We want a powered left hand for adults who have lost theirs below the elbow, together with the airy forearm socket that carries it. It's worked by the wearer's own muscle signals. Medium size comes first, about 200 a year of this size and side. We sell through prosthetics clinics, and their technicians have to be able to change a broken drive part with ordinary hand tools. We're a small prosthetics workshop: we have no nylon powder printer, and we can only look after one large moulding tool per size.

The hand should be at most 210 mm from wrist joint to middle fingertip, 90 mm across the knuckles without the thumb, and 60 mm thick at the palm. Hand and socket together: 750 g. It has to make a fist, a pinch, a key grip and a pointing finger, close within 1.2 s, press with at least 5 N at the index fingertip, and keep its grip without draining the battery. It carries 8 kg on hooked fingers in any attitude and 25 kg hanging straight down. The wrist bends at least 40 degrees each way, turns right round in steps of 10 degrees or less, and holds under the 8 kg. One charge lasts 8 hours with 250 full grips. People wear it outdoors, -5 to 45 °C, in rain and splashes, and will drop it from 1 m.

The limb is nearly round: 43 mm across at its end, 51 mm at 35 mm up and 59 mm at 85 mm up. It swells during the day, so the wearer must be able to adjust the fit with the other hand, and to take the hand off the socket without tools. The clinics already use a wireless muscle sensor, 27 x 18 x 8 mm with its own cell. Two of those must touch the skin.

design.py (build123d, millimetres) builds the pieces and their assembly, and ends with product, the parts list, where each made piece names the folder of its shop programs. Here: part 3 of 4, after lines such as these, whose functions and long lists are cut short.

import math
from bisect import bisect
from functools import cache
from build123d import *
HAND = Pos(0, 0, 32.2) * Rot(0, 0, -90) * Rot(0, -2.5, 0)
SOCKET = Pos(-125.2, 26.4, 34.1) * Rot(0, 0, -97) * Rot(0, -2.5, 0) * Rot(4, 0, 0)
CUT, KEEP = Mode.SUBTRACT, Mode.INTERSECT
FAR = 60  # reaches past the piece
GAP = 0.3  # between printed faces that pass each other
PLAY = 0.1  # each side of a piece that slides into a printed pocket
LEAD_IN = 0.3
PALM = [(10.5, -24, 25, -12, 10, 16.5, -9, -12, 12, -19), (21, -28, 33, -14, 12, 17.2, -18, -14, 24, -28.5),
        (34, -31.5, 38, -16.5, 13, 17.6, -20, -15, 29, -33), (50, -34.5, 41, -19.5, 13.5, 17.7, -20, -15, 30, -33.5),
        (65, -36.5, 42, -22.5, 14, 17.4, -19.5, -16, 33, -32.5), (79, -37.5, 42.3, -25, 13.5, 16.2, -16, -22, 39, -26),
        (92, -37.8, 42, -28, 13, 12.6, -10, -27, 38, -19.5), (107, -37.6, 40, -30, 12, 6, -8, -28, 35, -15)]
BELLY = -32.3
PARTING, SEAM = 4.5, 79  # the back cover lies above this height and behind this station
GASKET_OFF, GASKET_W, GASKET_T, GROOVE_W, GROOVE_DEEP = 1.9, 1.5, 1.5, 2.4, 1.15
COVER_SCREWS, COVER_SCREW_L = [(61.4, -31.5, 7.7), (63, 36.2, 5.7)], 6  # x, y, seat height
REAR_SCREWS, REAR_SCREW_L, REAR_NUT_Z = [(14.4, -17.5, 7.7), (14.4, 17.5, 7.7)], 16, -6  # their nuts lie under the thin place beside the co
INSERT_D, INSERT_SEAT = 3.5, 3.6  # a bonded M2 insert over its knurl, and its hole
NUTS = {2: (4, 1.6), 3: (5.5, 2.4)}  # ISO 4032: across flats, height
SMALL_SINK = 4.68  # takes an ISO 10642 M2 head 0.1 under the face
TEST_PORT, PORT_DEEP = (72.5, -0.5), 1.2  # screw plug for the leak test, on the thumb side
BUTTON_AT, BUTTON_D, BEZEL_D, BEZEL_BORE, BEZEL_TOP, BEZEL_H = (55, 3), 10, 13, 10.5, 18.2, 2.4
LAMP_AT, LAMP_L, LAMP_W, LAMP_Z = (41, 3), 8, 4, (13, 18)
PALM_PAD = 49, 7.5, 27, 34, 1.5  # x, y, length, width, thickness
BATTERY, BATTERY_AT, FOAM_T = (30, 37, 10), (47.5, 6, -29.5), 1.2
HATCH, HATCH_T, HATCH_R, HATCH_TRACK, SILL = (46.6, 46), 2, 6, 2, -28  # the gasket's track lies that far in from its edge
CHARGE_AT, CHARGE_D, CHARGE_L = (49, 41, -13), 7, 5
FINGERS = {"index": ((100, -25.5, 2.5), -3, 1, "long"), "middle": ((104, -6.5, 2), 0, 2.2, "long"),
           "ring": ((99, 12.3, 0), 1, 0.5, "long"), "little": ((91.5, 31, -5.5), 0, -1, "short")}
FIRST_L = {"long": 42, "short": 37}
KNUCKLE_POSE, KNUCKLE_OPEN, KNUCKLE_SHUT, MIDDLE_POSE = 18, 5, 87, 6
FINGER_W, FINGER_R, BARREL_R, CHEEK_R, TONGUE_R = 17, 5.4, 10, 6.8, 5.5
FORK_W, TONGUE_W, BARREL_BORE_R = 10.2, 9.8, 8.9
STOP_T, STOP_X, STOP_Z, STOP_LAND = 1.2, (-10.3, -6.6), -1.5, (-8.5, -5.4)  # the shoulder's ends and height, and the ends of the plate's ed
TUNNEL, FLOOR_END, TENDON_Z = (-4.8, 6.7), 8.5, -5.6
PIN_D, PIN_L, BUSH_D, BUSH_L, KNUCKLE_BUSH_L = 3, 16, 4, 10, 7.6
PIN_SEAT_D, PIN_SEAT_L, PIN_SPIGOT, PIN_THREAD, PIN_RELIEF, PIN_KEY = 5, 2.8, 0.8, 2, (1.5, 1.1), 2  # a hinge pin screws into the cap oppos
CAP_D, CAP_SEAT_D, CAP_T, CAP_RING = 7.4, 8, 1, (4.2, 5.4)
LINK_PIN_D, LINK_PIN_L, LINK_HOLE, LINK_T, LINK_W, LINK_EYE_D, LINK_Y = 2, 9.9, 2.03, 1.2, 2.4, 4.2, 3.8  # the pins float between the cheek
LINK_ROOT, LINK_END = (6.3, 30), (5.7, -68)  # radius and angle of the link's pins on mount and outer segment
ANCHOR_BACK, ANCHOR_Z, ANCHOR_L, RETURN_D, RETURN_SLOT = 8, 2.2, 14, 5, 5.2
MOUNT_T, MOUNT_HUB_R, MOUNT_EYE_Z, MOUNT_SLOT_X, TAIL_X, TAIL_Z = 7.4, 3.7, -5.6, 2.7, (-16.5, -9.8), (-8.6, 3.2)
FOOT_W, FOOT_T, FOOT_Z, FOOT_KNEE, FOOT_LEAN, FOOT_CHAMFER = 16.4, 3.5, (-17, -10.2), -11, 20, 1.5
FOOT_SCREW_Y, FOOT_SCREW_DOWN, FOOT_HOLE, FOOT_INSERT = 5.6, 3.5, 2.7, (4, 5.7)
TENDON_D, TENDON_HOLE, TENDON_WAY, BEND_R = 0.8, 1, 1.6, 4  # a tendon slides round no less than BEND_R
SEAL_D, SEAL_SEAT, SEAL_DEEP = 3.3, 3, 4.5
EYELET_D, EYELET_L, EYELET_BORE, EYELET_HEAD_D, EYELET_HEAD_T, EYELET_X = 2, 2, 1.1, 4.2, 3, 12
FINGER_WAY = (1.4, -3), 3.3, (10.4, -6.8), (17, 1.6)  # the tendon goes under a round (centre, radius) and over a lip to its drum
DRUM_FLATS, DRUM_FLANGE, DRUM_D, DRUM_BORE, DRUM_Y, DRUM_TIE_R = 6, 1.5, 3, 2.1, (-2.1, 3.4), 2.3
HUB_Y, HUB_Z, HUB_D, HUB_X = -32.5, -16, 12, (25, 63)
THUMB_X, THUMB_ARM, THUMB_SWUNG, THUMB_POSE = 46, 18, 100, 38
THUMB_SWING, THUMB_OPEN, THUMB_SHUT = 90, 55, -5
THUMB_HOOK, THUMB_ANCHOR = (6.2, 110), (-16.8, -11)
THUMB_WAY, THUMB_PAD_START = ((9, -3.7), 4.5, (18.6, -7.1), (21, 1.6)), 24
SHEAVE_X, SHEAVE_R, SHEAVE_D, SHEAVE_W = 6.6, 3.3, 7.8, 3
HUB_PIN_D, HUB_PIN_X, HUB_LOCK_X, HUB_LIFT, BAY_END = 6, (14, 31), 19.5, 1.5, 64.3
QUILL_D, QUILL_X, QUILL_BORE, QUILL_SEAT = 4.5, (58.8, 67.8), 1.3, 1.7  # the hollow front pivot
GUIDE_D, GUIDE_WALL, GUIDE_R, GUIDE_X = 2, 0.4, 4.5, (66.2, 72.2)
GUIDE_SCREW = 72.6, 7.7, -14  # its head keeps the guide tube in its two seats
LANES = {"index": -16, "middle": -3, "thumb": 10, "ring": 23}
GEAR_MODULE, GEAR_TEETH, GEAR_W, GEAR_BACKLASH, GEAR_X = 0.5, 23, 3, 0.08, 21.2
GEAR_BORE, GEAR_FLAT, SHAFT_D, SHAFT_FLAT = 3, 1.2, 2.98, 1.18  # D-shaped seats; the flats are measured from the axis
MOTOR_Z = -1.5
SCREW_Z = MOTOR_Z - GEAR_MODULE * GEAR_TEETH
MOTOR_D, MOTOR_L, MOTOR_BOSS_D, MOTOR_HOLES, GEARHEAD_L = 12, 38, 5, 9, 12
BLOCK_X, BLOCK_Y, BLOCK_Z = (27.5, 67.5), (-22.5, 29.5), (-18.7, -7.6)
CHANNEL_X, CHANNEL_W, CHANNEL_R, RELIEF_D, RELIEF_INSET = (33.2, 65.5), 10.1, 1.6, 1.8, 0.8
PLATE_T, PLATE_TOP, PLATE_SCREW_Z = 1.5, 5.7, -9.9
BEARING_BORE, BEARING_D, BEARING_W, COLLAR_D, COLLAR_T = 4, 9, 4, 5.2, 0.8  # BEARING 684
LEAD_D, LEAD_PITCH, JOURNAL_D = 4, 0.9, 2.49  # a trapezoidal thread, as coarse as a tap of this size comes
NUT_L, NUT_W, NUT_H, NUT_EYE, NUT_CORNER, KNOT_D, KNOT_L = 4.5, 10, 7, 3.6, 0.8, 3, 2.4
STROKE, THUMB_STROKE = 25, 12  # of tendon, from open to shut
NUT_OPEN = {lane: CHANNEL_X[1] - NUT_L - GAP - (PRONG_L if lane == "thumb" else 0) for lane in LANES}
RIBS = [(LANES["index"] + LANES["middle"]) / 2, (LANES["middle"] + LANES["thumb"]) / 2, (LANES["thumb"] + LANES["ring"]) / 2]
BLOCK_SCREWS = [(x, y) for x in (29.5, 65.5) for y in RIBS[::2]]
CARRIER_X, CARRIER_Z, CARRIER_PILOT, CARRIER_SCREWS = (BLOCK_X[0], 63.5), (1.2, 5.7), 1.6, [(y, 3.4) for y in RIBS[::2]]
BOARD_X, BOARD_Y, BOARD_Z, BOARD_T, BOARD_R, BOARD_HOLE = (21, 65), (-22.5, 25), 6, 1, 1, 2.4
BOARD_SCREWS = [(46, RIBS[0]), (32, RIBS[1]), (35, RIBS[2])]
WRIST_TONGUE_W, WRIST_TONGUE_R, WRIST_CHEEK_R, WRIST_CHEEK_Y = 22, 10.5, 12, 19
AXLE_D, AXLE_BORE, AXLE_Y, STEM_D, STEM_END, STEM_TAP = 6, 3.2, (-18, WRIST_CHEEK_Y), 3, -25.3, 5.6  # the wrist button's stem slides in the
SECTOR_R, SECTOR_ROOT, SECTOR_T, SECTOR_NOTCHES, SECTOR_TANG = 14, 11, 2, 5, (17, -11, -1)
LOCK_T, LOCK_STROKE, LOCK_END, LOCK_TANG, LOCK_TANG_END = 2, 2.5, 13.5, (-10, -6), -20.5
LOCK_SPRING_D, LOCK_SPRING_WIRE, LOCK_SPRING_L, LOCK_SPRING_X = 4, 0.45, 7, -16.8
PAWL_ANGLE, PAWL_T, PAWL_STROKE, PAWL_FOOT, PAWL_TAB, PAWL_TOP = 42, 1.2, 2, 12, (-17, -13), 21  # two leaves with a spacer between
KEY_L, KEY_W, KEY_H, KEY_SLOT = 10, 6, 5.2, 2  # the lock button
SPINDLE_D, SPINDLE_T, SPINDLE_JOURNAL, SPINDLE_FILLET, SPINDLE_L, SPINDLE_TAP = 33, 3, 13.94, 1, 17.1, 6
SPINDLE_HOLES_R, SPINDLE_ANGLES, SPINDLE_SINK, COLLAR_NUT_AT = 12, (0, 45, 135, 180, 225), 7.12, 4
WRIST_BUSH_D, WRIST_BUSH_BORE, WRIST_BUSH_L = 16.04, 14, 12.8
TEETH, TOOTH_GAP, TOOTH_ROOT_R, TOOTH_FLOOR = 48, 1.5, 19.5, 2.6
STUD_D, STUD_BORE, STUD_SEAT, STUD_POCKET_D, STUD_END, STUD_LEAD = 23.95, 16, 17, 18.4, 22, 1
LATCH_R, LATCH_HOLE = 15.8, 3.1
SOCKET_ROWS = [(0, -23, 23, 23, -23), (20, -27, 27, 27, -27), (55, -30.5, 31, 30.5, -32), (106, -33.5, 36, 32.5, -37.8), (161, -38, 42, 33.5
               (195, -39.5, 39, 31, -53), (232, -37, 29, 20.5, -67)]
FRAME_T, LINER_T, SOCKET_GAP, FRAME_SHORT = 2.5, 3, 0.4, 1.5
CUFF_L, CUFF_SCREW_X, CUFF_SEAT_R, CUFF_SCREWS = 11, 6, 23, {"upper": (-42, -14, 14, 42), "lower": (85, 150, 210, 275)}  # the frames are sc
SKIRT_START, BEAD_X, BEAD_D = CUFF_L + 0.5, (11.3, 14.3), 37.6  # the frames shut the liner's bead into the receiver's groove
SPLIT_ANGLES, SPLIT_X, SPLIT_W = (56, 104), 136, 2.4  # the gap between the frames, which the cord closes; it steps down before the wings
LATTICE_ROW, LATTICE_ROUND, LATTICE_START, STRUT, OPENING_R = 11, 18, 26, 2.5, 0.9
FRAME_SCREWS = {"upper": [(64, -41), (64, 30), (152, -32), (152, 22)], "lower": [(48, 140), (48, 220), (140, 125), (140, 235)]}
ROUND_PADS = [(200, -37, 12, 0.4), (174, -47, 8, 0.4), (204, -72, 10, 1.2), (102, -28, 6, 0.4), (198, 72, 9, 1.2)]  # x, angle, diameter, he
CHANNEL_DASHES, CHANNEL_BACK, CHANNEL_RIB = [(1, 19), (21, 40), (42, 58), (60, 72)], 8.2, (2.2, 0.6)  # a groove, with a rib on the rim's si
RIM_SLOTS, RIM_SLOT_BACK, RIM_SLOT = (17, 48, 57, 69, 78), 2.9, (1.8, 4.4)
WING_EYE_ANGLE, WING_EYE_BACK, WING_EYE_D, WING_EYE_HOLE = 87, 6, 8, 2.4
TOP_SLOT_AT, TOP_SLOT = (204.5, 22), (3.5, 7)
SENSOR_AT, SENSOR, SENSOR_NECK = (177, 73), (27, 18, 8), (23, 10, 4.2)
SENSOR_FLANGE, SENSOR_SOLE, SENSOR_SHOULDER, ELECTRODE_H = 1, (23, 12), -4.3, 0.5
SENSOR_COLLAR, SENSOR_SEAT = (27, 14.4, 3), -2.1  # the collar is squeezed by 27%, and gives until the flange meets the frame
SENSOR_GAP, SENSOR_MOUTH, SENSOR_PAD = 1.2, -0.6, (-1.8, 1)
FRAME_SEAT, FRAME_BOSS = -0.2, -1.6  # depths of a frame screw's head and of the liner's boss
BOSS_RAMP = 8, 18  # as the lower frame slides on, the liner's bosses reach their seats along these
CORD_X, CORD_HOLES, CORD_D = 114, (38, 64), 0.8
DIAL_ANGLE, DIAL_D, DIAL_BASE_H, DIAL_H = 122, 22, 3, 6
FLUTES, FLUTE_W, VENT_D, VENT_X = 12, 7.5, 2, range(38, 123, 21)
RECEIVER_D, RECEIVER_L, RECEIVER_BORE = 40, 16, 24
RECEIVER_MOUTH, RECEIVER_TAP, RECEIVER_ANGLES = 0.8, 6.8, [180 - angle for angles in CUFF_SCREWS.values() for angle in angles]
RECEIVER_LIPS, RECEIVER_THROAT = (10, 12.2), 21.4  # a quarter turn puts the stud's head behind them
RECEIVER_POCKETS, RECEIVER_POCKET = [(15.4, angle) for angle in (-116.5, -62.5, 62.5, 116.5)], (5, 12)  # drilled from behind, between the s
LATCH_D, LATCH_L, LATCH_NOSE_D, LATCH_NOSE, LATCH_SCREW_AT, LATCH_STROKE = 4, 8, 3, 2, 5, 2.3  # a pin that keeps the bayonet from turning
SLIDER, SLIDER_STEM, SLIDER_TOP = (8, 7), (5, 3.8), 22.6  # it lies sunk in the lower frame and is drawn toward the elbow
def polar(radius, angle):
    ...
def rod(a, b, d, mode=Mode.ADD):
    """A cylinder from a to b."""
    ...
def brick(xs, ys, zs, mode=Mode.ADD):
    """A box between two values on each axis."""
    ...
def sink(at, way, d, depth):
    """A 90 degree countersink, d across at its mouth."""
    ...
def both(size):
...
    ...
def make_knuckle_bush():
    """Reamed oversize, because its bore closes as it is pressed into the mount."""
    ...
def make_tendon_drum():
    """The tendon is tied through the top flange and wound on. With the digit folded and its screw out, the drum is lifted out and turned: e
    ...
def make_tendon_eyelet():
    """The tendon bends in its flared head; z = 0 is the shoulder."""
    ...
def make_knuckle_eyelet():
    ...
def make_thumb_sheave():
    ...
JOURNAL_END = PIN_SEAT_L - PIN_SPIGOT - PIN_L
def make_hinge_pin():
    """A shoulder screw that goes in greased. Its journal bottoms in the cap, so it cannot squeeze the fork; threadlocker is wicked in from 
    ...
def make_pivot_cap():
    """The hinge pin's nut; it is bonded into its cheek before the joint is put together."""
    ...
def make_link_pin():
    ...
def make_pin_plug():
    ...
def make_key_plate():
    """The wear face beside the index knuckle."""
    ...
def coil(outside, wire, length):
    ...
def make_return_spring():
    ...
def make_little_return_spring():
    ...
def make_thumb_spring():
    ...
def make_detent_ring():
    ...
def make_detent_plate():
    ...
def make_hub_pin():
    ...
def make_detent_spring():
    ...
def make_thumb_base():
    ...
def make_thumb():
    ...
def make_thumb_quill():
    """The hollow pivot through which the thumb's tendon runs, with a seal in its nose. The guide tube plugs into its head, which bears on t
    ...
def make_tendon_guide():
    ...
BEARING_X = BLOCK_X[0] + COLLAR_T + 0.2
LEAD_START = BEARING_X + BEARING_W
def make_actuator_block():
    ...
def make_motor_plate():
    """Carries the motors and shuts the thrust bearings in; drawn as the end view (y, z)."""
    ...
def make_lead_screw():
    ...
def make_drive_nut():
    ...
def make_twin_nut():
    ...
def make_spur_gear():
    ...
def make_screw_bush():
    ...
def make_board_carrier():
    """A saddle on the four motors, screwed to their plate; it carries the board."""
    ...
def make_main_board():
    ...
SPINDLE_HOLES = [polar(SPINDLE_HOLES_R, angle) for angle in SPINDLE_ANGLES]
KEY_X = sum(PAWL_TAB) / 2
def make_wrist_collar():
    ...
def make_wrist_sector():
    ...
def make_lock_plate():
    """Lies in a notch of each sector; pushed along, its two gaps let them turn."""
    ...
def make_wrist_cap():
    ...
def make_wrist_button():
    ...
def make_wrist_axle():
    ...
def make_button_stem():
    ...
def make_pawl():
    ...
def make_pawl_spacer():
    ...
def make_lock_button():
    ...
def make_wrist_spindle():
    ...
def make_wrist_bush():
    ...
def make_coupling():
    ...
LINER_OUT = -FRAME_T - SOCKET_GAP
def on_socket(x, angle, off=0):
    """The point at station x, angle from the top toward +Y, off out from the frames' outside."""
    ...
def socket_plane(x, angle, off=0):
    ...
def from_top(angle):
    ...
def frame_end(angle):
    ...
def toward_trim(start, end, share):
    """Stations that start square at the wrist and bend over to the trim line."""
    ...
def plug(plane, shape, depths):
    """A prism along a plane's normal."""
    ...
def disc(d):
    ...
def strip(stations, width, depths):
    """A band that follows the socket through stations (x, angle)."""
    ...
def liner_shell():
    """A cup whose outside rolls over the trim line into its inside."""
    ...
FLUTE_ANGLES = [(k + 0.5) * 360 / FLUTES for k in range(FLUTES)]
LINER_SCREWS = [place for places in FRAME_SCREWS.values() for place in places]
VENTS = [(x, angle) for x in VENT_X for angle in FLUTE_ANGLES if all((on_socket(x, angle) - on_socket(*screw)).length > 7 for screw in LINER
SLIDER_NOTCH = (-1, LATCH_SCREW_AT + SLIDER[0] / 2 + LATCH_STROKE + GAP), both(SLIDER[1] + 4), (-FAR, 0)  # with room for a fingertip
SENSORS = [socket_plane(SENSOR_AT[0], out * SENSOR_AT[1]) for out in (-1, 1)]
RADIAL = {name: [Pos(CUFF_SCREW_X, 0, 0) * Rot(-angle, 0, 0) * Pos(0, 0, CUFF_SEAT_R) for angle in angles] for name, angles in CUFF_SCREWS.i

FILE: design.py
def liner_pockets():
    """The rebates for the sensors' flanges, and the seats of the inserts."""
    return ([plug(plane, oblong(SENSOR[0] + 0.4, SENSOR[1] + 0.4), (SENSOR_SHOULDER - SENSOR_FLANGE, 0)) for plane in SENSORS]
            + [plug(socket_plane(*screw), disc(4), (FRAME_BOSS - 3 - PLAY, 0)) for screw in LINER_SCREWS])


def moulded_liner():
    with BuildPart() as liner:
        add(liner_shell())
        # flutes, which fold as the frames close, and the sensors' windows
        add([strip([(x, angle) for x in range(70, 121, 10)], FLUTE_W, (LINER_OUT - 1, 0)) for angle in FLUTE_ANGLES], mode=CUT)
        add([plug(plane, oblong(SENSOR_SOLE[0] + 0.4, SENSOR_SOLE[1] + 0.4), (-14, 0)) for plane in SENSORS], mode=CUT)
        add([plug(socket_plane(*screw), disc(8), (LINER_OUT - 1, FRAME_BOSS)) for screw in LINER_SCREWS])
        add(liner_pockets(), mode=CUT)
        # wrist end: a skirt whose bead snaps over the receiver's rear flange
        bead, flange, back = (BEAD_D + PLAY) / 2, (RECEIVER_D + PLAY) / 2, BEAD_X[1] - PLAY
        revolve(outline([(SKIRT_START - 1, 0), (SKIRT_START - 1, flange + 1), (SKIRT_START + flange - bead, bead), (back, bead), (back, flange), (RECEIVER_L, flange), (RECEIVER_L, 0)]), Axis.X, mode=CUT)
    return liner.part


def make_liner():
    with BuildPart() as liner:
        add(moulded_liner())
        add([plug(socket_plane(*vent), disc(VENT_D), (-9, 0)) for vent in VENTS], mode=CUT)
    return liner.part


def split_half(x):
    """Half the gap between the frames, in degrees."""
    return math.degrees(SPLIT_W / (on_socket(x, 90) - on_socket(x, -90)).length)


def side_patch(xs, angles):
    """All of the wall between two stations and two angles."""
    stations = [xs[0] + (xs[1] - xs[0]) * k / 6 for k in range(7)]
    return Solid.make_loft([Wire.make_polygon([on_socket(x, angles[k], off) for k, off in ((0, -12), (1, -12), (1, 14), (0, 14))]) for x in stations])

def lattice(middle, solid_spots):
    """The triangular openings of one frame. Those that come near an edge, the cord or a pad shrink, or are left out."""
    step = 360 / LATTICE_ROUND

    def is_free(x, angle):
        at = on_socket(x, angle)
        out, rim = (1, CHANNEL_BACK + 1.8) if middle == 0 else (-1, 3)
        off_split = out * (SPLIT_ANGLES[x > SPLIT_X + 3.5 * out] - from_top(angle)) > split_half(x) + 3
        under_cord = middle != 0 and abs(x - CORD_X) < 2
        return (off_split and not under_cord and x < min(frame_end(angle + d) for d in (-4, 0, 4)) - rim
                and all((at - on_socket(u, v)).length > d / 2 for u, v, d in solid_spots))

    openings = []
    for row in range(19):
        x0, x1 = LATTICE_START + row * LATTICE_ROW, LATTICE_START + (row + 1) * LATTICE_ROW
        for k in range(-2 * LATTICE_ROUND // 3, 2 * LATTICE_ROUND // 3 + 1):
            angle = middle + k * step / 2
            base, apex = (x0, x1) if (k + row) % 2 else (x1, x0)
            corners = [Vector(base, angle - step / 2), Vector(base, angle + step / 2), Vector(apex, angle)]
            a, b, c = (on_socket(p.X, p.Y) for p in corners)
            sides = (b - c).length, (c - a).length, (a - b).length
            inradius = (b - a).cross(c - a).length / sum(sides)
            centre = sum((p * s for p, s in zip(corners, sides)), Vector()) / sum(sides)
            full = [centre + (p - centre) * (1 - STRUT / 2 / inradius) for p in corners]
            for share, anchor in [(1, centre)] + [(share, p) for share in (0.85, 0.7, 0.55) for p in full]:
                points = [anchor + (p - anchor) * share for p in full]
                probes = [p + (q - p) * t for p, q in zip(points, points[1:] + points) for t in (0.15, 0.5, 0.85)]
                room = (inradius - STRUT / 2) * share
                if room > 1.1 and all(is_free(p.X, p.Y) for p in probes):
                    plane = socket_plane(centre.X, centre.Y)
                    flat = [plane.to_local_coords(on_socket(p.X, p.Y)) for p in points]
                    openings.append(plug(plane, outline([(p.X, p.Y) for p in flat], OPENING_R), (-FRAME_T - 1.5, 1)))
                    break
    return openings


def frame_shell(middle, spread):
    """The socket's outer wall, so many degrees to each side of a middle line."""
    angles = [middle + spread * k / 8 for k in range(-8, 9)]
    skins = []
    for off in (0, -FRAME_T):
        rows = [[on_socket(toward_trim(0, frame_end(angle), (k / 10) ** 0.8), angle, off) for angle in angles] for k in range(11)]
        skins.append(Shell.make_loft([Wire([Edge.make_spline(points, parameters=angles)]) for points in rows]).faces()[0])
    rims = [Face.make_surface_from_curves(a, b) for a, b in zip(skins[0].edges(), skins[1].edges())]
    return Solid(Shell(Face.sew_faces(skins + rims)[0])).fix()


def screw_seats(screws):
    planes = [socket_plane(*screw) for screw in screws]
    add([plug(plane, disc(3.4), (-5, 1)) for plane in planes], mode=CUT)
    add([plug(plane, disc(d), depths) for plane in planes for d, depths in ((6.2, (FRAME_SEAT, 2)), (9.2, (-5, FRAME_BOSS)))], mode=CUT)


def cuff(middle, spread, screws):
    """Thickens a frame's wrist end down onto the receiver, and sinks the screws that hold it there."""
    inner, outer = (RECEIVER_D + PLAY) / 2, [on_socket(x, 0, 1 - FRAME_T).Z for x in (0, CUFF_L)]
    section = Rot(-middle - spread, 0, 0) * (Plane.XZ * outline([(0, inner), (CUFF_L - LEAD_IN, inner), (CUFF_L, inner + LEAD_IN), (CUFF_L, outer[1]), (0, outer[0])]))
    revolve(section, Axis.X, 2 * spread)
    add([plug(Plane(place), disc(d), depths) for place in screws for d, depths in ((3.2, (-5, 1)), (6.2, (0, 4)))], mode=CUT)


def round_pad(x, angle, d, high):
    with BuildPart() as pad:
        with BuildSketch(Plane.XZ):
            with BuildLine():
                Polyline((0, 0.2 + high), (0, -1.8), (d / 2, -1.8), (d / 2, 0.2))
                TangentArc((0, 0.2 + high), (d / 2, 0.2), tangent=(1, 0))
            make_face()
        revolve(axis=Axis.Z)
    return socket_plane(x, angle).location * pad.part


def sensor_window(gap):
    return oblong(SENSOR_NECK[0] + 2 * gap, SENSOR_NECK[1] + 2 * gap)


def make_sensor_collar():
    with BuildPart() as collar:
        upright(oblong(*SENSOR_COLLAR[:2]), (0, SENSOR_COLLAR[2]))
        upright(sensor_window(0), (0, SENSOR_COLLAR[2]), CUT)
    return collar.part


def dashes(back, width, depths):
    """The lengths of the cord channel, so far behind the rim."""
    runs = [[out * (first + (last - first) * k / 3) for k in range(4)] for first, last in CHANNEL_DASHES for out in (-1, 1)]
    return [strip([(frame_end(angle) - back, angle) for angle in angles], width, depths) for angles in runs]


def make_upper_frame():
    holes = [(CORD_X, out * CORD_HOLES[0]) for out in (-1, 1)]
    eyes = [(frame_end(out * WING_EYE_ANGLE) - WING_EYE_BACK, out * WING_EYE_ANGLE) for out in (-1, 1)]
    solid = [(x, angle, d + 0.8) for x, angle, d, _ in ROUND_PADS] + [(*place, 10) for place in FRAME_SCREWS["upper"] + [TOP_SLOT_AT]] + [(*hole, 8) for hole in holes + eyes]
    solid += [(SENSOR_AT[0] + dx, out * SENSOR_AT[1], SENSOR_NECK[1] + 8.5) for dx in (-6, 0, 6) for out in (-1, 1)]
    with BuildPart() as frame:
        add(frame_shell(0, SPLIT_ANGLES[1] - split_half(SPLIT_X)))
        add([side_patch((0, SPLIT_X + SPLIT_W / 2), (out * (SPLIT_ANGLES[0] - split_half(CORD_X)), out * (SPLIT_ANGLES[1] + 6))) for out in (-1, 1)], mode=CUT)
        cuff(0, SPLIT_ANGLES[0] - split_half(CORD_X) - 1, RADIAL["upper"])
        add([plug(socket_plane(*eye), disc(WING_EYE_D), (-1.8, 0.5)) for eye in eyes] + [round_pad(*pad) for pad in ROUND_PADS]
            + [plug(plane, sensor_window(3.2), SENSOR_PAD) for plane in SENSORS] + dashes(CHANNEL_BACK - 2, CHANNEL_RIB[0], (-1, CHANNEL_RIB[1])))
        add([plug(socket_plane(*eye), disc(WING_EYE_D - 2.6), (0.1, 1)) for eye in eyes] + [plug(socket_plane(*TOP_SLOT_AT), oblong(*TOP_SLOT), (-4, 1))], mode=CUT)
        # each sensor's window: the collar's seat, the neck's guide and the mouth
        steps = (oblong(SENSOR_COLLAR[0] + GAP, SENSOR_COLLAR[1] + GAP), (-6, SENSOR_SEAT)), (sensor_window(GAP), (-5, 2)), (sensor_window(SENSOR_GAP), (SENSOR_MOUTH, 3))
        add([plug(plane, *step) for plane in SENSORS for step in steps], mode=CUT)
        screw_seats(FRAME_SCREWS["upper"])
        cuts = [plug(socket_plane(*hole), disc(d), (-4, 1)) for places, d in ((holes, 1.6), (eyes, WING_EYE_HOLE)) for hole in places]
        cuts += [plug(socket_plane(frame_end(out * angle) - RIM_SLOT_BACK, out * angle), oblong(*RIM_SLOT), (-4, 1)) for angle in RIM_SLOTS for out in (-1, 1)]
        add(cuts + dashes(CHANNEL_BACK, 1.2, (-1, 1)) + lattice(0, solid), mode=CUT, clean=False)
    return frame.part


def make_lower_frame():
    dial = socket_plane(CORD_X, DIAL_ANGLE)
    solid = [(CORD_X, DIAL_ANGLE, DIAL_D + 5)] + [(*screw, 10) for screw in FRAME_SCREWS["lower"]]
    with BuildPart() as frame:
        add(frame_shell(180, 180 - SPLIT_ANGLES[0] - split_half(CORD_X)))
        add([side_patch((SPLIT_X - SPLIT_W / 2, SOCKET_ROWS[-1][0]), (out * (SPLIT_ANGLES[0] - 6), out * (SPLIT_ANGLES[1] + split_half(SPLIT_X)))) for out in (-1, 1)], mode=CUT)
        cuff(180, 180 - SPLIT_ANGLES[0] - split_half(CORD_X) - 1, RADIAL["lower"])
        brick(*SLIDER_NOTCH, CUT)
        add(plug(dial, disc(DIAL_D + 2.4), (-2.4, 1.6)))
        add(plug(dial, disc(DIAL_D + 2 * PLAY), (0.3, 3)), mode=CUT)
        add(plug(dial, disc(4), (-5, 1)), mode=CUT)
        # the cord's groove, with bridges that keep it in when it is slack
        for first, last in ((SPLIT_ANGLES[0], DIAL_ANGLE - 1), (DIAL_ANGLE + 1, 360 - SPLIT_ANGLES[0])):
            add(strip([(CORD_X, first + (last - first) * k / 12) for k in range(13)], CORD_D + 0.4, (-CORD_D - 0.5, 3)), mode=CUT)
        add([plug(socket_plane(CORD_X, angle), oblong(3.6, 4, 1), (-0.3, 0.6)) for angle in (CORD_HOLES[1], 180, 240, -CORD_HOLES[1])])
        screw_seats(FRAME_SCREWS["lower"])
        ramp = Plane.YZ.offset(2) * oblong(BOSS_RAMP[0], 4, 0, (0, FRAME_BOSS - 2))
        add([Solid.extrude(socket_plane(*screw).location * ramp, (BOSS_RAMP[1], 0, 0)) for screw in FRAME_SCREWS["lower"]], mode=CUT)
        add(lattice(180, solid), mode=CUT, clean=False)
    return frame.part


def make_receiver():
    outer, bore, lip = RECEIVER_D / 2, RECEIVER_BORE / 2, RECEIVER_THROAT / 2
    with BuildPart() as receiver:
        turned([(bore + RECEIVER_MOUTH, 0), (outer - LEAD_IN, 0), (outer, LEAD_IN), (outer, BEAD_X[0]), (BEAD_D / 2, BEAD_X[0]), (BEAD_D / 2, BEAD_X[1]), (outer, BEAD_X[1]),
                (outer, RECEIVER_L), (bore, RECEIVER_L), (bore, RECEIVER_MOUTH)])
        for out in (-1, 1):
            brick(both(bore + 2), (out * lip, out * (bore + 1)), RECEIVER_LIPS)
        rod((LATCH_R, 0, 0), (LATCH_R, 0, LATCH_L + LOCK_SPRING_L), LATCH_D + PLAY, CUT)
        lengthwise(slider_slot(), (LATCH_R, outer + 1), CUT)
        for pocket in RECEIVER_POCKETS:
            rod((*polar(*pocket), RECEIVER_L - RECEIVER_POCKET[1]), (*polar(*pocket), RECEIVER_L), RECEIVER_POCKET[0], CUT)
        for angle in RECEIVER_ANGLES:
            rod((*polar(outer - RECEIVER_TAP, angle), CUFF_SCREW_X), (*polar(outer + 1, angle), CUFF_SCREW_X), 3, CUT)
    return receiver.part


def slider_slot():
    """End view (y, z) of the receiver's slot, whose ends stop the release button's stem."""
    return oblong(SLIDER_STEM[1] + 2 * PLAY, SLIDER_STEM[0] + LATCH_STROKE, 1.6, (0, LATCH_SCREW_AT + LATCH_STROKE / 2))


def make_release_button():
    """z is the distance from the socket's axis."""
    with BuildPart() as button:
        upright(oblong(*SLIDER, 2), (RECEIVER_D / 2 + PLAY, SLIDER_TOP))
        upright(oblong(*SLIDER_STEM, 1.6), (LATCH_R + LATCH_D / 2, SLIDER_TOP))
        for x in both(SLIDER[0] - 2):  # grooves for a fingernail
            cross_hole((x, SLIDER_TOP), both(FAR), 1)
        rod((0, 0, 0), (0, 0, FAR), 2.2, CUT)
        sink((0, 0, SLIDER_TOP), (0, 0, -1), SMALL_SINK, 1.3)
    return button.part


def make_latch():
    body, nose = LATCH_D / 2, LATCH_NOSE_D / 2
    with BuildPart() as latch:
        turned([(0, -LATCH_NOSE), (nose - LEAD_IN, -LATCH_NOSE), (nose, LEAD_IN - LATCH_NOSE), (nose, 0), (body, 0), (body, LATCH_L), (0, LATCH_L)])
        rod((-LATCH_D, 0, LATCH_SCREW_AT), (LATCH_D, 0, LATCH_SCREW_AT), 2, CUT)
    return latch.part


def make_lock_spring():
    return coil(LOCK_SPRING_D, LOCK_SPRING_WIRE, LOCK_SPRING_L)


def make_tendon_seal():
    return sleeve(SEAL_D, TENDON_D, GASKET_T)


# ---------------------------------------------------------------- Bought parts
@cache
def make_screw(d, length, head_d, head_h, key=0, dome=0):
    """A cap, button or pan head screw; without a hexagon key it has a cross recess."""
    with BuildPart() as screw:
        turned([(0, -length), (0.38 * d, -length), (d / 2, 0.12 * d - length), (d / 2, 0), (head_d / 2, 0), (head_d / 2, head_h), (0, head_h)])
        fillet(screw.faces().sort_by(Axis.Z)[-1].edges(), dome or 0.2)
        with BuildSketch(Plane.XY.offset(head_h)):
            if key:
                RegularPolygon(key / 2, 6, major_radius=False)
            else:
                Rectangle(d, d / 4)
                Rectangle(d / 4, d)
        extrude(amount=-0.6 * head_h, mode=CUT)
    return screw.part


def make_sunk_screw(d, length, key):
    with BuildPart() as screw:
        turned([(0, -length), (0.4 * d, -length), (d / 2, 0.1 * d - length), (d / 2, -0.62 * d), (1.12 * d, 0), (0, 0)])
        with BuildSketch():
            RegularPolygon(key / 2, 6, major_radius=False)
        extrude(amount=-0.44 * d, mode=CUT)
    return screw.part


def make_dowel(d, length):
    with BuildPart() as dowel:
        rod((0, 0, 0), (0, 0, length), d)
        chamfer(dowel.edges().filter_by(GeomType.CIRCLE), d / 10)
    return dowel.part


def make_insert(d, outside, length):
    with BuildPart() as insert:
        turned([(d / 2, 0), (d / 2, -length), (outside / 2, -length), (outside / 2, 0)])
    return insert.part


def make_nut(d):
    flats, high = NUTS[d]
    with BuildPart() as nut:
        upright(hexagon(flats), (0, high))
        turned([(d / 2, 0), (flats / 2, 0), (flats, 0.15 * flats), (flats, high - 0.15 * flats), (flats / 2, high), (d / 2, high)], KEEP)
    return nut.part


def make_gear_motor():
    with BuildPart() as motor:
        r = MOTOR_D / 2
        turned([(0, -MOTOR_L), (r - 0.4, -MOTOR_L), (r, 0.4 - MOTOR_L), (r, -GEARHEAD_L - 0.2), (r - 0.2, -GEARHEAD_L), (r, 0.2 - GEARHEAD_L), (r, 0),
                (MOTOR_BOSS_D / 2 - 0.02, 0), (MOTOR_BOSS_D / 2 - 0.02, 1.2), (0, 1.2)])
        rod((0, 0, -6), (0, 0, 2), GEAR_BORE + 0.06, CUT)
        for out in (-1, 1):
            rod((out * MOTOR_HOLES / 2, 0, 0), (out * MOTOR_HOLES / 2, 0, -3.2), 1.6, CUT)
    return motor.part


def make_motor_shaft():
    with BuildPart() as shaft:
        rod((0, 0, -6), (0, 0, BLOCK_X[0] - GEAR_X), SHAFT_D)
        chamfer(shaft.faces().sort_by(Axis.Z)[-1].edges(), LEAD_IN)
        brick(both(FAR), (-FAR, -SHAFT_FLAT), (BLOCK_X[0] - GEAR_X - GEAR_W, FAR), CUT)
    return shaft.part


def make_battery():
    with BuildPart() as battery:
        Box(*BATTERY, align=(Align.CENTER, Align.CENTER, Align.MIN))
        fillet(battery.edges(), 1)
    return battery.part


def make_charging_socket():
    with BuildPart() as socket:
        rod((0, 0, -CHARGE_L), (0, 0, 0), CHARGE_D)
        turned([(1, 0), (1, -0.6), (2.2, -0.6), (2.2, 0)], CUT)
    return socket.part


def make_muscle_sensor():
    """z = 0 is the shoulder of the flange that lies in the liner's rebate; the three electrodes face the skin."""
    skin = SENSOR_NECK[2] - SENSOR[2]
    with BuildPart() as sensor:
        upright(oblong(*SENSOR_NECK[:2]), (0, SENSOR_NECK[2]))
        fillet(sensor.faces().sort_by(Axis.Z)[-1].edges(), 0.8)
        upright(oblong(*SENSOR[:2]), (-SENSOR_FLANGE, 0))
        upright(oblong(*SENSOR_SOLE), (skin + ELECTRODE_H, 0))
        fillet(sensor.faces().sort_by(Axis.Z)[0].edges(), 1)
        for x in (-7, 0, 7):
            upright(oblong(4, 7, at=(x, 0)), (skin, skin + ELECTRODE_H))
    return sensor.part


def make_dial_base():
    with BuildPart() as base:
        rod((0, 0, 0), (0, 0, DIAL_BASE_H), DIAL_D)
        rod((0, 0, 0), (0, 0, DIAL_BASE_H + 3), 12)
    return base.part


def make_dial_knob():
    with BuildPart() as knob:
        rod((0, 0, DIAL_BASE_H), (0, 0, DIAL_BASE_H + DIAL_H), DIAL_D + 2)
        fillet(knob.faces().sort_by(Axis.Z)[-1].edges(), 1.5)
        rod((0, 0, 0), (0, 0, DIAL_BASE_H + 3), 12.1, CUT)
        with PolarLocations(DIAL_D / 2 + 1.5, 18):
            Hole(1.2)
    return knob.part


# ---------------------------------------------------------------- Places of the small parts
def between(frame, a, b):
    """A place whose Z runs from behind the pin at side point a toward the one at b."""
    run = (Vector(side_point(b)) - side_point(a)).normalized()
    return frame * Plane(Vector(side_point(a)) - run * (LINK_PIN_D / 2), (0, 1, 0), run).location


def pinned(frame, point, length):
    """A place for a pin or bush of that length, centred across the frame."""
    return frame * Pos(side_point(point, -length / 2)) * ALONG_Y


def link_place(name, out):
    root, end = spot(MOUNT[name], *side_point(polar(*LINK_ROOT))), spot(OUTER[name], *side_point(polar(*LINK_END)))
    return Plane(root, end - root, way(MOUNT[name], 0, out, 0)).offset(LINK_Y).location


PIVOTS = [frame * ALONG_Y for name in FINGERS for frame in (FIRST[name], OUTER[name])] + [THUMB * Plane.XZ.location]
PLUGS = [FIRST[name] * Pos(side_point(ANCHOR[SIZE[name]], ANCHOR_L / 2)) * ALONG_Y for name in FINGERS]
PLUGS += [BASE * Pos(side_point(pin, -LINK_PIN_L / 2)) * Plane.XZ.location for pin in (THUMB_ANCHOR, SHEAVE_AT)]
SHUT_SHARE = (KNUCKLE_POSE - KNUCKLE_OPEN) / (KNUCKLE_SHUT - KNUCKLE_OPEN)
NUT_X = {lane: NUT_OPEN[lane] - (THUMB_STROKE * (THUMB_OPEN - THUMB_POSE) / (THUMB_OPEN - THUMB_SHUT) if lane == "thumb" else STROKE * SHUT_SHARE) for lane in LANES}
MOTOR = {lane: Plane((BLOCK_X[0], y, MOTOR_Z), (0, 1, 0), (-1, 0, 0)).location for lane, y in LANES.items()}
SCREW_AXIS = {lane: Pos(0, y, SCREW_Z) * Plane.YZ.location for lane, y in LANES.items()}
GUIDE = Pos(GUIDE_X[0], HUB_Y, HUB_Z) * Rot(math.degrees(math.atan2(SCREW_Z - HUB_Z, TENDON_Y["thumb"] - HUB_Y)), 0, 0)
BUTTON = Pos(*BUTTON_AT, BEZEL_TOP - BEZEL_H - 0.3)
PORT = Pos(side_point(TEST_PORT, smooth(PALM, TEST_PORT[0])[0] + PORT_DEEP)) * Rot(90, 0, 0)
FRAME_SCREW_AT = [socket_plane(*screw).location for screw in LINER_SCREWS]
CUFF_SCREW_AT = RADIAL["upper"] + RADIAL["lower"]
DIAL = socket_plane(CORD_X, DIAL_ANGLE).offset(0.3).location
LONG = [name for name in FINGERS if SIZE[name] == "long"]
DRUMS = [frame * Pos(side_point(run[-1], DRUM_Y[0])) * ALONG_Y for frame, run in [*[(OUTER[name], FINGER_WAY) for name in FINGERS], (THUMB, THUMB_WAY)]]
LATCH = ALONG_X * Pos(LATCH_R, 0, 0)
SLIDER_AT = Pos(LATCH_SCREW_AT, 0, 0) * DOWNWARD

if __name__ == "__main__":
    first, outer, pad, mount, link, little_link = make_first_segment(), make_outer_segment(), make_finger_pad(), make_knuckle_mount(), make_cross_link(), make_little_cross_link()
    bush, cap, drum, seal, screw_bush = make_pivot_bush(), make_pivot_cap(), make_tendon_drum(), make_tendon_seal(), make_screw_bush()
    return_spring, lock_spring, lock_button, sector = make_return_spring(), make_lock_spring(), make_lock_button(), make_wrist_sector()
    motor, shaft, gear, lead_screw, nut, sensor = make_gear_motor(), make_motor_shaft(), make_spur_gear(), make_lead_screw(), make_drive_nut(), make_muscle_sensor()
    hinge_pin, link_pin, anchor_pin, pin_plug = make_hinge_pin(), make_link_pin(), make_dowel(LINK_PIN_D, ANCHOR_L), make_pin_plug()
    knuckle_bush, stop_plate, mount_insert = make_knuckle_bush(), make_stop_plate(), make_insert(2.5, *FOOT_INSERT)
    inner_ring, outer_ring = sleeve(5.6, BEARING_BORE, BEARING_W), sleeve(BEARING_D, 5.66, BEARING_W)
    small_insert, drum_insert, board_insert, short_insert = make_insert(2, INSERT_D, 4), make_insert(2, INSERT_D, 3), make_insert(2, 3, 3), make_insert(3, 4, 3)
    eyelet, knuckle_eyelet, pawl, collar = make_tendon_eyelet(), make_knuckle_eyelet(), make_pawl(), make_sensor_collar()
    pan_screw = make_screw(2, 5, 4, 1.6, dome=0.8)
    assembly = Compound(children=[
        HAND * make_palm_chassis(),  # Palm chassis-1
        HAND * make_back_cover(),  # Back cover-1
        HAND * Pos(0, 0, PARTING - GROOVE_DEEP) * make_cover_gasket(),  # Cover gasket-1
        HAND * BUTTON * make_button_rim(),  # Button rim-1
        HAND * BUTTON * make_grip_button(),  # Grip button-1
        HAND * Pos(*LAMP_AT, LAMP_Z[0]) * make_lamp_window(),  # Lamp window-1
        HAND * Pos(*PALM_PAD[:2], BELLY - PALM_PAD[4]) * make_palm_pad(),  # Palm pad-1
        *[HAND * Pos(x, y, PARTING) * small_insert for x, y, _ in COVER_SCREWS],  # Cover insert
        *[HAND * Pos(at) * make_screw(2, COVER_SCREW_L, 4, 1.6, dome=0.8) for at in COVER_SCREWS],  # Cover screw
        *[HAND * Pos(at) * make_screw(2, REAR_SCREW_L, 4, 1.6, dome=0.8) for at in REAR_SCREWS],  # Rear cover screw
        *[HAND * Pos(x, y, REAR_NUT_Z) * DOWNWARD * make_nut(2) for x, y, _ in REAR_SCREWS],  # Cover nut
        HAND * PORT * small_insert,  # Cover insert-3
        HAND * PORT * make_screw(2, 3, 4, 1.6, dome=0.8),  # Test port screw-1
        HAND * Pos(0, 0, BELLY) * make_battery_hatch(),  # Battery hatch-1
        HAND * Pos(0, 0, BELLY + HATCH_T + GROOVE_DEEP - GASKET_T) * make_hatch_gasket(),  # Hatch gasket-1
        *[HAND * Pos(*BATTERY_AT[:2], z) * make_battery_pad() for z in (BELLY + HATCH_T, BLOCK_Z[0] - FOAM_T)],  # Battery pad
        HAND * Pos(BATTERY_AT) * make_battery(),  # Battery-1
        HAND * Pos(CHARGE_AT) * ALONG_Y * make_charging_socket(),  # Charging socket-1
        *[HAND * MOUNT[name] * mount for name in FINGERS],  # Knuckle mount
        *[HAND * MOUNT[name] * at * Pos(0, 0, -FOOT_T) * mount_insert for name in FINGERS for at in FOOT_SCREWS],  # Mount insert
        *[HAND * MOUNT[name] * at * make_screw(2.5, 8, 4.7, 1.4, 1.5, 1.1) for name in FINGERS for at in FOOT_SCREWS],  # Mount screw
        *[HAND * MOUNT[name] * Pos(TAIL_X[0], 0, MOUNT_EYE_Z) * ALONG_X * knuckle_eyelet for name in FINGERS],  # Knuckle eyelet
        *[HAND * tendon_run(name) * Pos(0, 0, SEAL_DEEP - GASKET_T) * seal for name in FINGERS],  # Tendon seal
        HAND * HUB * Pos(0, 0, QUILL_X[0]) * seal,  # Tendon seal-5
        *[HAND * FIRST[name] * first for name in LONG],  # Finger first segment
        HAND * FIRST["little"] * make_little_first_segment(),  # Little finger first segment-1
        *[HAND * OUTER[name] * outer for name in LONG],  # Finger outer segment
        HAND * OUTER["little"] * make_little_outer_segment(),  # Little finger outer segment-1
        *[HAND * OUTER[name] * pad for name in LONG],  # Finger pad
        HAND * OUTER["little"] * make_little_finger_pad(),  # Little finger pad-1
        *[HAND * link_place(name, out) * link for name in LONG for out in (-1, 1)],  # Cross link
        *[HAND * link_place("little", out) * little_link for out in (-1, 1)],  # Little cross link
        *[HAND * FIRST[name] * Pos(x, 0, TENDON_Z) * turn * eyelet for name in FINGERS for x, turn in ((EYELET_X, BACKWARD), (FIRST_L[SIZE[name]] - EYELET_X, ALONG_X))],  # Tendon eyelet
        *[HAND * Pos(BLOCK_X[1], TENDON_Y[name], SCREW_Z) * ALONG_X * eyelet for name in FINGERS],  # Tendon eyelet
        *[HAND * FIRST[name] * Plane.XZ.offset(y).location * stop_plate for name in FINGERS for y in (FORK_W / 2 - STOP_T, -FORK_W / 2)],  # Stop plate
        *[HAND * pinned(MOUNT[name], (0, 0), KNUCKLE_BUSH_L) * knuckle_bush for name in FINGERS],  # Knuckle bush
        *[HAND * pinned(frame, (0, 0), BUSH_L) * bush for frame in (*OUTER.values(), THUMB)],  # Pivot bush
        *[HAND * at * Pos(0, 0, PIN_L / 2) * hinge_pin for at in PIVOTS],  # Hinge pin
        *[HAND * at * DOWNWARD * Pos(0, 0, PIN_L / 2) * cap for at in PIVOTS],  # Pivot cap
        *[HAND * pinned(frame, polar(*pin), LINK_PIN_L) * link_pin for name in FINGERS for frame, pin in ((MOUNT[name], LINK_ROOT), (OUTER[name], LINK_END))],  # Link pin
        *[HAND * pinned(FIRST[name], ANCHOR[SIZE[name]], ANCHOR_L) * anchor_pin for name in FINGERS],  # Anchor pin
        *[HAND * at * pin_plug for at in PLUGS],  # Pin plug
        *[HAND * between(FIRST[name], ANCHOR["long"], ROOT_PIN) * return_spring for name in LONG],  # Return spring
        HAND * between(FIRST["little"], ANCHOR["short"], ROOT_PIN) * make_little_return_spring(),  # Little return spring-1
        *[HAND * at * drum for at in DRUMS],  # Tendon drum
        *[HAND * at * drum_insert for at in DRUMS],  # Drum insert
        *[HAND * at * Pos(0, 0, DRUM_Y[1] - DRUM_Y[0]) * make_screw(2, 8, 4, 1.6, dome=0.8) for at in DRUMS],  # Drum screw
        HAND * FIRST["index"] * Plane.XZ.offset(FINGER_W / 2).location * make_key_plate(),  # Key plate-1
        HAND * BASE * make_thumb_base(),  # Thumb base-1
        HAND * THUMB * make_thumb(),  # Thumb-1
        HAND * THUMB * make_thumb_pad(),  # Thumb pad-1
        HAND * pinned(THUMB, polar(*THUMB_HOOK), LINK_PIN_L) * link_pin,  # Link pin-9
        HAND * pinned(BASE, THUMB_ANCHOR, LINK_PIN_L) * link_pin,  # Link pin-10
        HAND * pinned(BASE, SHEAVE_AT, LINK_PIN_L) * link_pin,  # Link pin-11
        HAND * pinned(HUB, (0, HUB_LOCK_X), LINK_PIN_L) * link_pin,  # Link pin-12
        HAND * pinned(BASE, SHEAVE_AT, SHEAVE_W) * make_thumb_sheave(),  # Thumb sheave-1
        HAND * between(BASE, THUMB_ANCHOR, polar(THUMB_HOOK[0], THUMB_HOOK[1] + THUMB_POSE)) * make_thumb_spring(),  # Thumb spring-1
        HAND * HUB * Pos(0, 0, HUB_PIN_X[0]) * make_hub_pin(),  # Hub pin-1
        HAND * HUB * Pos(0, 0, QUILL_X[0]) * make_thumb_quill(),  # Thumb quill-1
        HAND * GUIDE * make_tendon_guide(),  # Tendon guide-1
        HAND * Pos(GUIDE_SCREW) * small_insert,  # Guide insert-1
        HAND * Pos(GUIDE_SCREW) * make_screw(2, 4, 4, 1.6, dome=0.8),  # Guide screw-1
        HAND * DETENT_RING * make_detent_ring(),  # Detent ring-1
        HAND * DETENT_PLATE * make_detent_plate(),  # Detent plate-1
        HAND * HUB * Pos(0, 0, HUB_PIN_X[1]) * make_detent_spring(),  # Detent spring-1
        HAND * make_actuator_block(),  # Actuator block-1
        HAND * Plane.YZ.offset(BLOCK_X[0] - PLATE_T).location * make_motor_plate(),  # Motor plate-1
        *[HAND * Pos(BLOCK_X[0] - PLATE_T, y, PLATE_SCREW_Z) * BACKWARD * pan_screw for y in RIBS],  # Plate screw
        *[HAND * Pos(x, y, BELLY + PLAY) * DOWNWARD * make_sunk_screw(2, 18, 1.3) for x, y in BLOCK_SCREWS],  # Block screw
        *[HAND * at * motor for at in MOTOR.values()],  # Gear motor
        *[HAND * at * shaft for at in MOTOR.values()],  # Gear motor shaft

        *[HAND * at * Pos(out * MOTOR_HOLES / 2, 0, PLATE_T) * make_screw(1.6, 4, 3.2, 1.3, dome=0.6) for at in MOTOR.values() for out in (-1, 1)],  # Motor screw
        *[HAND * at * Pos(0, lift, GEAR_X) * Rot(0, 0, 90) * gear for at in SCREW_AXIS.values() for lift in (MOTOR_Z - SCREW_Z, 0)],  # Spur gear
        *[HAND * at * lead_screw for at in SCREW_AXIS.values()],  # Lead screw
        *[HAND * at * Pos(0, 0, BEARING_X) * inner_ring for at in SCREW_AXIS.values()],  # Bearing inner ring
        *[HAND * at * Pos(0, 0, BEARING_X) * outer_ring for at in SCREW_AXIS.values()],  # Bearing outer ring
        *[HAND * at * Pos(0, 0, BLOCK_X[1]) * DOWNWARD * screw_bush for at in SCREW_AXIS.values()],  # Screw bush
        *[HAND * SCREW_AXIS[lane] * Pos(0, 0, NUT_X[lane]) * nut for lane in LANES if lane != "ring"],  # Drive nut
        HAND * SCREW_AXIS["ring"] * Pos(0, 0, NUT_X["ring"]) * make_twin_nut(),  # Twin drive nut-1
        HAND * make_board_carrier(),  # Board carrier-1
        *[HAND * Pos(BLOCK_X[0] - PLATE_T, y, z) * BACKWARD * make_screw(2, 6, 4, 1.6, dome=0.8) for y, z in CARRIER_SCREWS],  # Carrier screw
        HAND * Pos(0, 0, BOARD_Z) * make_main_board(),  # Main board-1
        *[HAND * Pos(x, y, BOARD_Z) * board_insert for x, y in BOARD_SCREWS],  # Board insert
        *[HAND * Pos(x, y, BOARD_Z + BOARD_T) * make_screw(2, 4, 4, 1.6, dome=0.8) for x, y in BOARD_SCREWS],  # Board screw
        HAND * make_wrist_collar(),  # Wrist collar-1
        HAND * Pos(0, AXLE_Y[0], 0) * ALONG_Y * make_wrist_axle(),  # Wrist axle-1
        HAND * Pos(0, STEM_END, 0) * ALONG_Y * make_button_stem(),  # Button stem-1
        HAND * Pos(0, AXLE_Y[1] + PLAY, 0) * ALONG_Y * make_screw(2, 4, 4, 1.6, dome=0.8),  # Stem screw-1
        *[HAND * Plane.XZ.offset(y).location * sector for y in (WRIST_TONGUE_W / 2, -WRIST_TONGUE_W / 2 - SECTOR_T)],  # Wrist sector
        HAND * Pos(0, 0, -LOCK_T / 2) * make_lock_plate(),  # Lock plate-1
        HAND * Pos(LOCK_SPRING_X, LOCK_END, 0) * ALONG_Y * lock_spring,  # Lock spring-1
        HAND * Plane.XZ.location * make_wrist_button(),  # Wrist button-1
        HAND * ALONG_Y * make_wrist_cap(),  # Wrist cap-1
        *[HAND * PAWL * Plane.XZ.offset(y - PAWL_T / 2).location * pawl for y in (-PAWL_T, PAWL_T)],  # Pawl
        HAND * PAWL * Plane.XZ.offset(-PAWL_T / 2).location * make_pawl_spacer(),  # Pawl spacer-1
        HAND * PAWL * Pos(LOCK_SPRING_X, 0, PAWL_FOOT - LOCK_SPRING_L) * lock_spring,  # Lock spring-2
        HAND * PAWL * Pos(KEY_X, 0, PAWL_TOP - KEY_SLOT) * lock_button,  # Lock button-1
        HAND * REAR * make_wrist_spindle(),  # Wrist spindle-1
        *[HAND * REAR * Pos(*hole, -COLLAR_NUT_AT) * DOWNWARD * make_nut(3) for hole in SPINDLE_HOLES],  # Collar nut
        *[HAND * REAR * Pos(*hole, SPINDLE_T - 0.2) * make_sunk_screw(3, 10, 2) for hole in SPINDLE_HOLES],  # Spindle screw
        HAND * PAWL * Rot(180 / TEETH, 0, 0) * REAR * make_coupling(),  # Coupling-1
        HAND * REAR * Pos(0, 0, STUD_SEAT - WRIST_BUSH_L) * make_wrist_bush(),  # Wrist bush-1
        HAND * REAR * Pos(0, 0, SPINDLE_L) * sleeve(18, 6.4, 1.6),  # Coupling washer-1
        HAND * REAR * Pos(0, 0, SPINDLE_L + 1.6) * make_screw(6, 12, 10.5, 3.3, 4, 2.7),  # Coupling screw-1
        SOCKET * make_liner(),  # Liner-1
        SOCKET * make_upper_frame(),  # Upper lattice frame-1
        SOCKET * make_lower_frame(),  # Lower lattice frame-1
        *[SOCKET * at * Pos(0, 0, FRAME_BOSS) * short_insert for at in FRAME_SCREW_AT],  # Liner insert
        *[SOCKET * at * Pos(0, 0, FRAME_SEAT) * make_screw(3, 4, 5.7, 1.65, 2, 1.3) for at in FRAME_SCREW_AT],  # Frame screw
        *[SOCKET * plane.offset(SENSOR_SHOULDER).location * sensor for plane in SENSORS],  # Muscle sensor
        *[SOCKET * plane.offset(SENSOR_SHOULDER).location * collar for plane in SENSORS],  # Sensor collar
        SOCKET * DIAL * make_dial_base(),  # Dial base-1
        SOCKET * DIAL * make_dial_knob(),  # Dial knob-1
        SOCKET * ALONG_X * make_receiver(),  # Receiver-1
        *[SOCKET * at * make_screw(3, 8, 5.7, 1.65, 2, 1.3) for at in CUFF_SCREW_AT],  # Receiver screw
        SOCKET * LATCH * make_latch(),  # Latch-1
        SOCKET * LATCH * Pos(0, 0, LATCH_L) * lock_spring,  # Lock spring-3
        SOCKET * SLIDER_AT * make_release_button(),  # Release button-1
        SOCKET * SLIDER_AT * Pos(0, 0, SLIDER_TOP - PLAY) * make_sunk_screw(2, 8, 1.3),  # Latch screw-1
    ])

    # ------------------------------------------------------------ Pieces
    def made(material, finish, *names, **more):
        return {name: {"folder": name.lower().replace(" ", "_"), "material": material, "finish": finish, **more} for name in names}

    def thread(d, pitch, a, b, male=False):
        return {"male": male, "d": d, "pitch": pitch, "from": list(a), "to": list(b)}

    def copies(piece, *numbers):
        return [f"{piece}-{n}" for n in numbers]

    def every(piece, count):
        return copies(piece, *range(1, count + 1))

    def at(frame, *point):
        return list(spot(frame, *point))

    def toward(frame, *direction):
        return list(way(frame, *direction))

    NYLON, BLACK_RUBBER, STAINLESS = "#2b2c2f plastic", "black rubber", "stainless steel"
    LOCKED, SEALING = " with nylon locking patch", " self-sealing (O-ring in its head)"
    GEAR_MOTOR = "brushless gear motor 12 mm, 7.4 V, 1.8 A, planetary gearhead 10:1, 1780 rpm, 0.062 N m peak, Hall encoder"
    DIAL_UNIT = "lacing dial 24 mm with ratchet and 0.8 mm cord"
    pieces = {
        **made("resin", NYLON, "Palm chassis", "Back cover", "Finger first segment", "Little finger first segment", "Finger outer segment", "Little finger outer segment",
               "Thumb base", "Thumb", "Wrist collar", "Wrist button", "Wrist cap", "Lock button", "Release button", "Upper lattice frame", "Lower lattice frame"),
        **made("TPU", "#141415 plastic", "Liner"),
        **made("PETG", "#141415 plastic", "Board carrier"),
        **made("resin", "#dfe6e8 plastic", "Lamp window"),
        **made("rubber CR", "#b9c4c6 plastic", "Grip button"),
        **made("rubber CR", BLACK_RUBBER, "Finger pad", "Little finger pad", "Thumb pad", "Palm pad"),
        **made("silicone", BLACK_RUBBER, "Cover gasket", "Hatch gasket", "Tendon seal", "Pin plug"),
        **made("foam", BLACK_RUBBER, "Battery pad", "Sensor collar"),
        **made("stainless steel 304", STAINLESS, "Cross link", "Little cross link", "Key plate", "Pawl spacer", "Tendon guide", "Wrist axle"),
        **made("stainless steel 420", STAINLESS, "Pawl", "Wrist sector", "Lock plate", "Link pin"),
        **made("stainless steel 420", "blackened steel", "Detent ring", "Detent plate"),
        **made("stainless steel 303", "blackened steel", "Hub pin"),
        **made("stainless steel 303", "blackened steel", "Hinge pin", threads=[thread(PIN_THREAD, 0.4, (0, 0, -PIN_L - CAP_T), (0, 0, JOURNAL_END - PIN_RELIEF[1]), True)]),
        **made("stainless steel 303", "blackened steel", "Pivot cap", threads=[thread(PIN_THREAD, 0.4, (0, 0, PIN_SPIGOT - PIN_SEAT_L), (0, 0, CAP_T))]),
        **made("stainless steel 303", STAINLESS, "Latch", "Button stem"),
        **made("stainless spring steel 301", STAINLESS, "Return spring", "Little return spring", "Thumb spring", "Lock spring", "Detent spring"),
        **made("phosphor bronze", "bronze", "Pivot bush", "Knuckle bush", "Screw bush", "Wrist bush", "Thumb quill", "Tendon eyelet", "Knuckle eyelet", "Thumb sheave"),
        **made("brass C360", "brass", "Tendon drum", "Spur gear"),
        **made("brass C360", "brass", "Drive nut", "Twin drive nut", threads=[thread(LEAD_D, LEAD_PITCH, (0, 0, 0), (0, 0, NUT_L))]),
        **made("stainless steel 303", STAINLESS, "Lead screw", threads=[thread(LEAD_D, LEAD_PITCH, (0, 0, LEAD_START + 0.5), (0, 0, CHANNEL_X[1] - 0.2), True)]),
        **made("aluminium 7075-T6", "black anodised aluminium", "Knuckle mount", "Stop plate"),
        **made("aluminium 6061-T6", "black anodised aluminium", "Battery hatch"),
        **made("aluminium 7075-T6", "aluminium", "Coupling", "Wrist spindle"),
        **made("aluminium 6061-T6", "aluminium", "Actuator block", "Motor plate", "Button rim", "Receiver"),
        **made("FR4", "green plastic", "Main board"),
        "Gear motor": {"bought": GEAR_MOTOR, "material": "steel", "finish": "steel", "grams": 19,
                       "threads": [thread(1.6, 0.35, (x, 0, 0), (x, 0, -3.2)) for x in both(MOTOR_HOLES)]},
        "Gear motor shaft": {"bought": GEAR_MOTOR, "material": "steel", "finish": "steel", "grams": 0.7},
        "Battery": {"bought": "lithium polymer battery 2S 503035, 7.4 V, 0.5 Ah, with protection, balancer, thermistor and leads", "material": "lithium cell", "finish": "#2c55a0 plastic", "grams": 23},
        "Charging socket": {"bought": "sealed magnetic charging socket 7 mm, 2 poles, 12 V 1 A, with leads", "material": "PBT-GF30", "finish": "steel", "grams": 1},
        "Muscle sensor": {"bought": "wireless EMG sensor 27 x 18 x 8, sealed, rechargeable", "material": "ABS", "finish": "black plastic", "grams": 6},
        "Dial base": {"bought": DIAL_UNIT, "material": "PA6", "finish": "black plastic", "grams": 3},
        "Dial knob": {"bought": DIAL_UNIT, "material": "PA6", "finish": "black plastic", "grams": 3},
        **{name: {"bought": size, "finish": "blackened steel", "material": "stainless steel 304"} for name, size in {
            "Cover screw": "ISO7045 M2x6" + LOCKED, "Rear cover screw": "ISO7045 M2x16" + LOCKED, "Mount screw": "ISO7380 M2.5x8" + LOCKED, "Drum screw": "ISO7045 M2x8" + LOCKED,
            "Test port screw": "ISO7045 M2x3" + SEALING, "Block screw": "ISO10642 M2x18" + SEALING + LOCKED, "Latch screw": "ISO10642 M2x8" + LOCKED}.items()},
        **{name: {"bought": size, "finish": STAINLESS, "material": "stainless steel 304"} for name, size in {
            "Plate screw": "ISO7045 M2x5" + LOCKED, "Motor screw": "ISO7045 M1.6x4" + LOCKED, "Board screw": "ISO7045 M2x4" + LOCKED, "Spindle screw": "ISO10642 M3x10" + LOCKED,
            "Receiver screw": "ISO7380 M3x8" + LOCKED, "Frame screw": "ISO7380 M3x4" + LOCKED, "Coupling screw": "ISO7380 M6x12" + LOCKED, "Stem screw": "ISO7045 M2x4" + LOCKED,
            "Guide screw": "ISO7045 M2x4" + LOCKED, "Anchor pin": "ISO2338 2x14", "Cover nut": "ISO4032 M2", "Collar nut": "ISO4032 M3"}.items()},
        "Carrier screw": {"bought": "thread-forming screw for plastics 2 x 6, pan head", "finish": STAINLESS, "material": "stainless steel 304", "grams": 0.25,
                          "threads": [thread(2, -0.9, (0, 0, 0), (0, 0, -6), True)]},
        "Coupling washer": {"bought": "large washer ISO 7093 M6, 6.4 x 18 x 1.6", "finish": STAINLESS, "material": "stainless steel 304", "grams": 2.8},
        **{name: {"bought": f"knurled brass insert for bonding, M2 x {length}, 3.5 outside", "finish": "brass", "material": "brass C360", "grams": 0.2,
                  "threads": [thread(2, 0.4, (0, 0, 0), (0, 0, -length))]} for name, length in (("Cover insert", 4), ("Guide insert", 4), ("Drum insert", 3))},
        "Mount insert": {"bought": "knurled brass insert for bonding, M2.5 x 5.7, 4 outside", "finish": "brass", "material": "brass C360", "grams": 0.37,
                         "threads": [thread(2.5, 0.45, (0, 0, 0), (0, 0, -FOOT_INSERT[1]))]},
        "Board insert": {"bought": "INSERT M2x3"}, "Liner insert": {"bought": "INSERT M3x3"},
        "Bearing inner ring": {"bought": "BEARING 684"}, "Bearing outer ring": {"bought": "BEARING 684"},
    }

    # ------------------------------------------------------------ Wrist, thumb and socket
    def joint(name, kind, on, moves, frame, point, axis, span=None, **more):
        return {"name": name, "type": kind, "on": on, "moves": moves, "at": list(spot(frame, *point)), "axis": toward(frame, *axis), **({"range": span} if span else {}), **more}

    def put(names, frame=None, direction=(0, 0, 1), travel=30):
        return {"put": [names] if isinstance(names, str) else names, **({"from": toward(frame, *direction), "travel": travel} if frame is not None else {})}

    def slide_in(names, frame, *moves):
        return {**put(names), "path": [toward(frame, *move) for move in moves]}

    def spring(copy, frame, length, *ends):
        return {"copy": copy, "from": [ends[0], list(spot(frame, 0, 0, 0))], "to": [ends[1], list(spot(frame, 0, 0, length))]}

    def tendon(*points):
        return {"d": TENDON_D, "finish": "black plastic", "through": [[body, at(frame, *point), toward(frame, *Vector(heading).normalized())] for body, frame, point, heading in points]}

    X, Y, Z, BACK, NEAR, DOWN = (1, 0, 0), (0, 1, 0), (0, 0, 1), (-1, 0, 0), (0, -1, 0), (0, 0, -1)
    socket_parts = ["Liner-1", "Upper lattice frame-1", "Lower lattice frame-1", "Receiver-1", "Dial base-1", "Lock spring-3", *every("Liner insert", 8),
                    *every("Frame screw", 8), *every("Receiver screw", 8), *every("Muscle sensor", 2), *every("Sensor collar", 2)]
    block_eyelets = copies("Tendon eyelet", 9, 10, 11, 12)
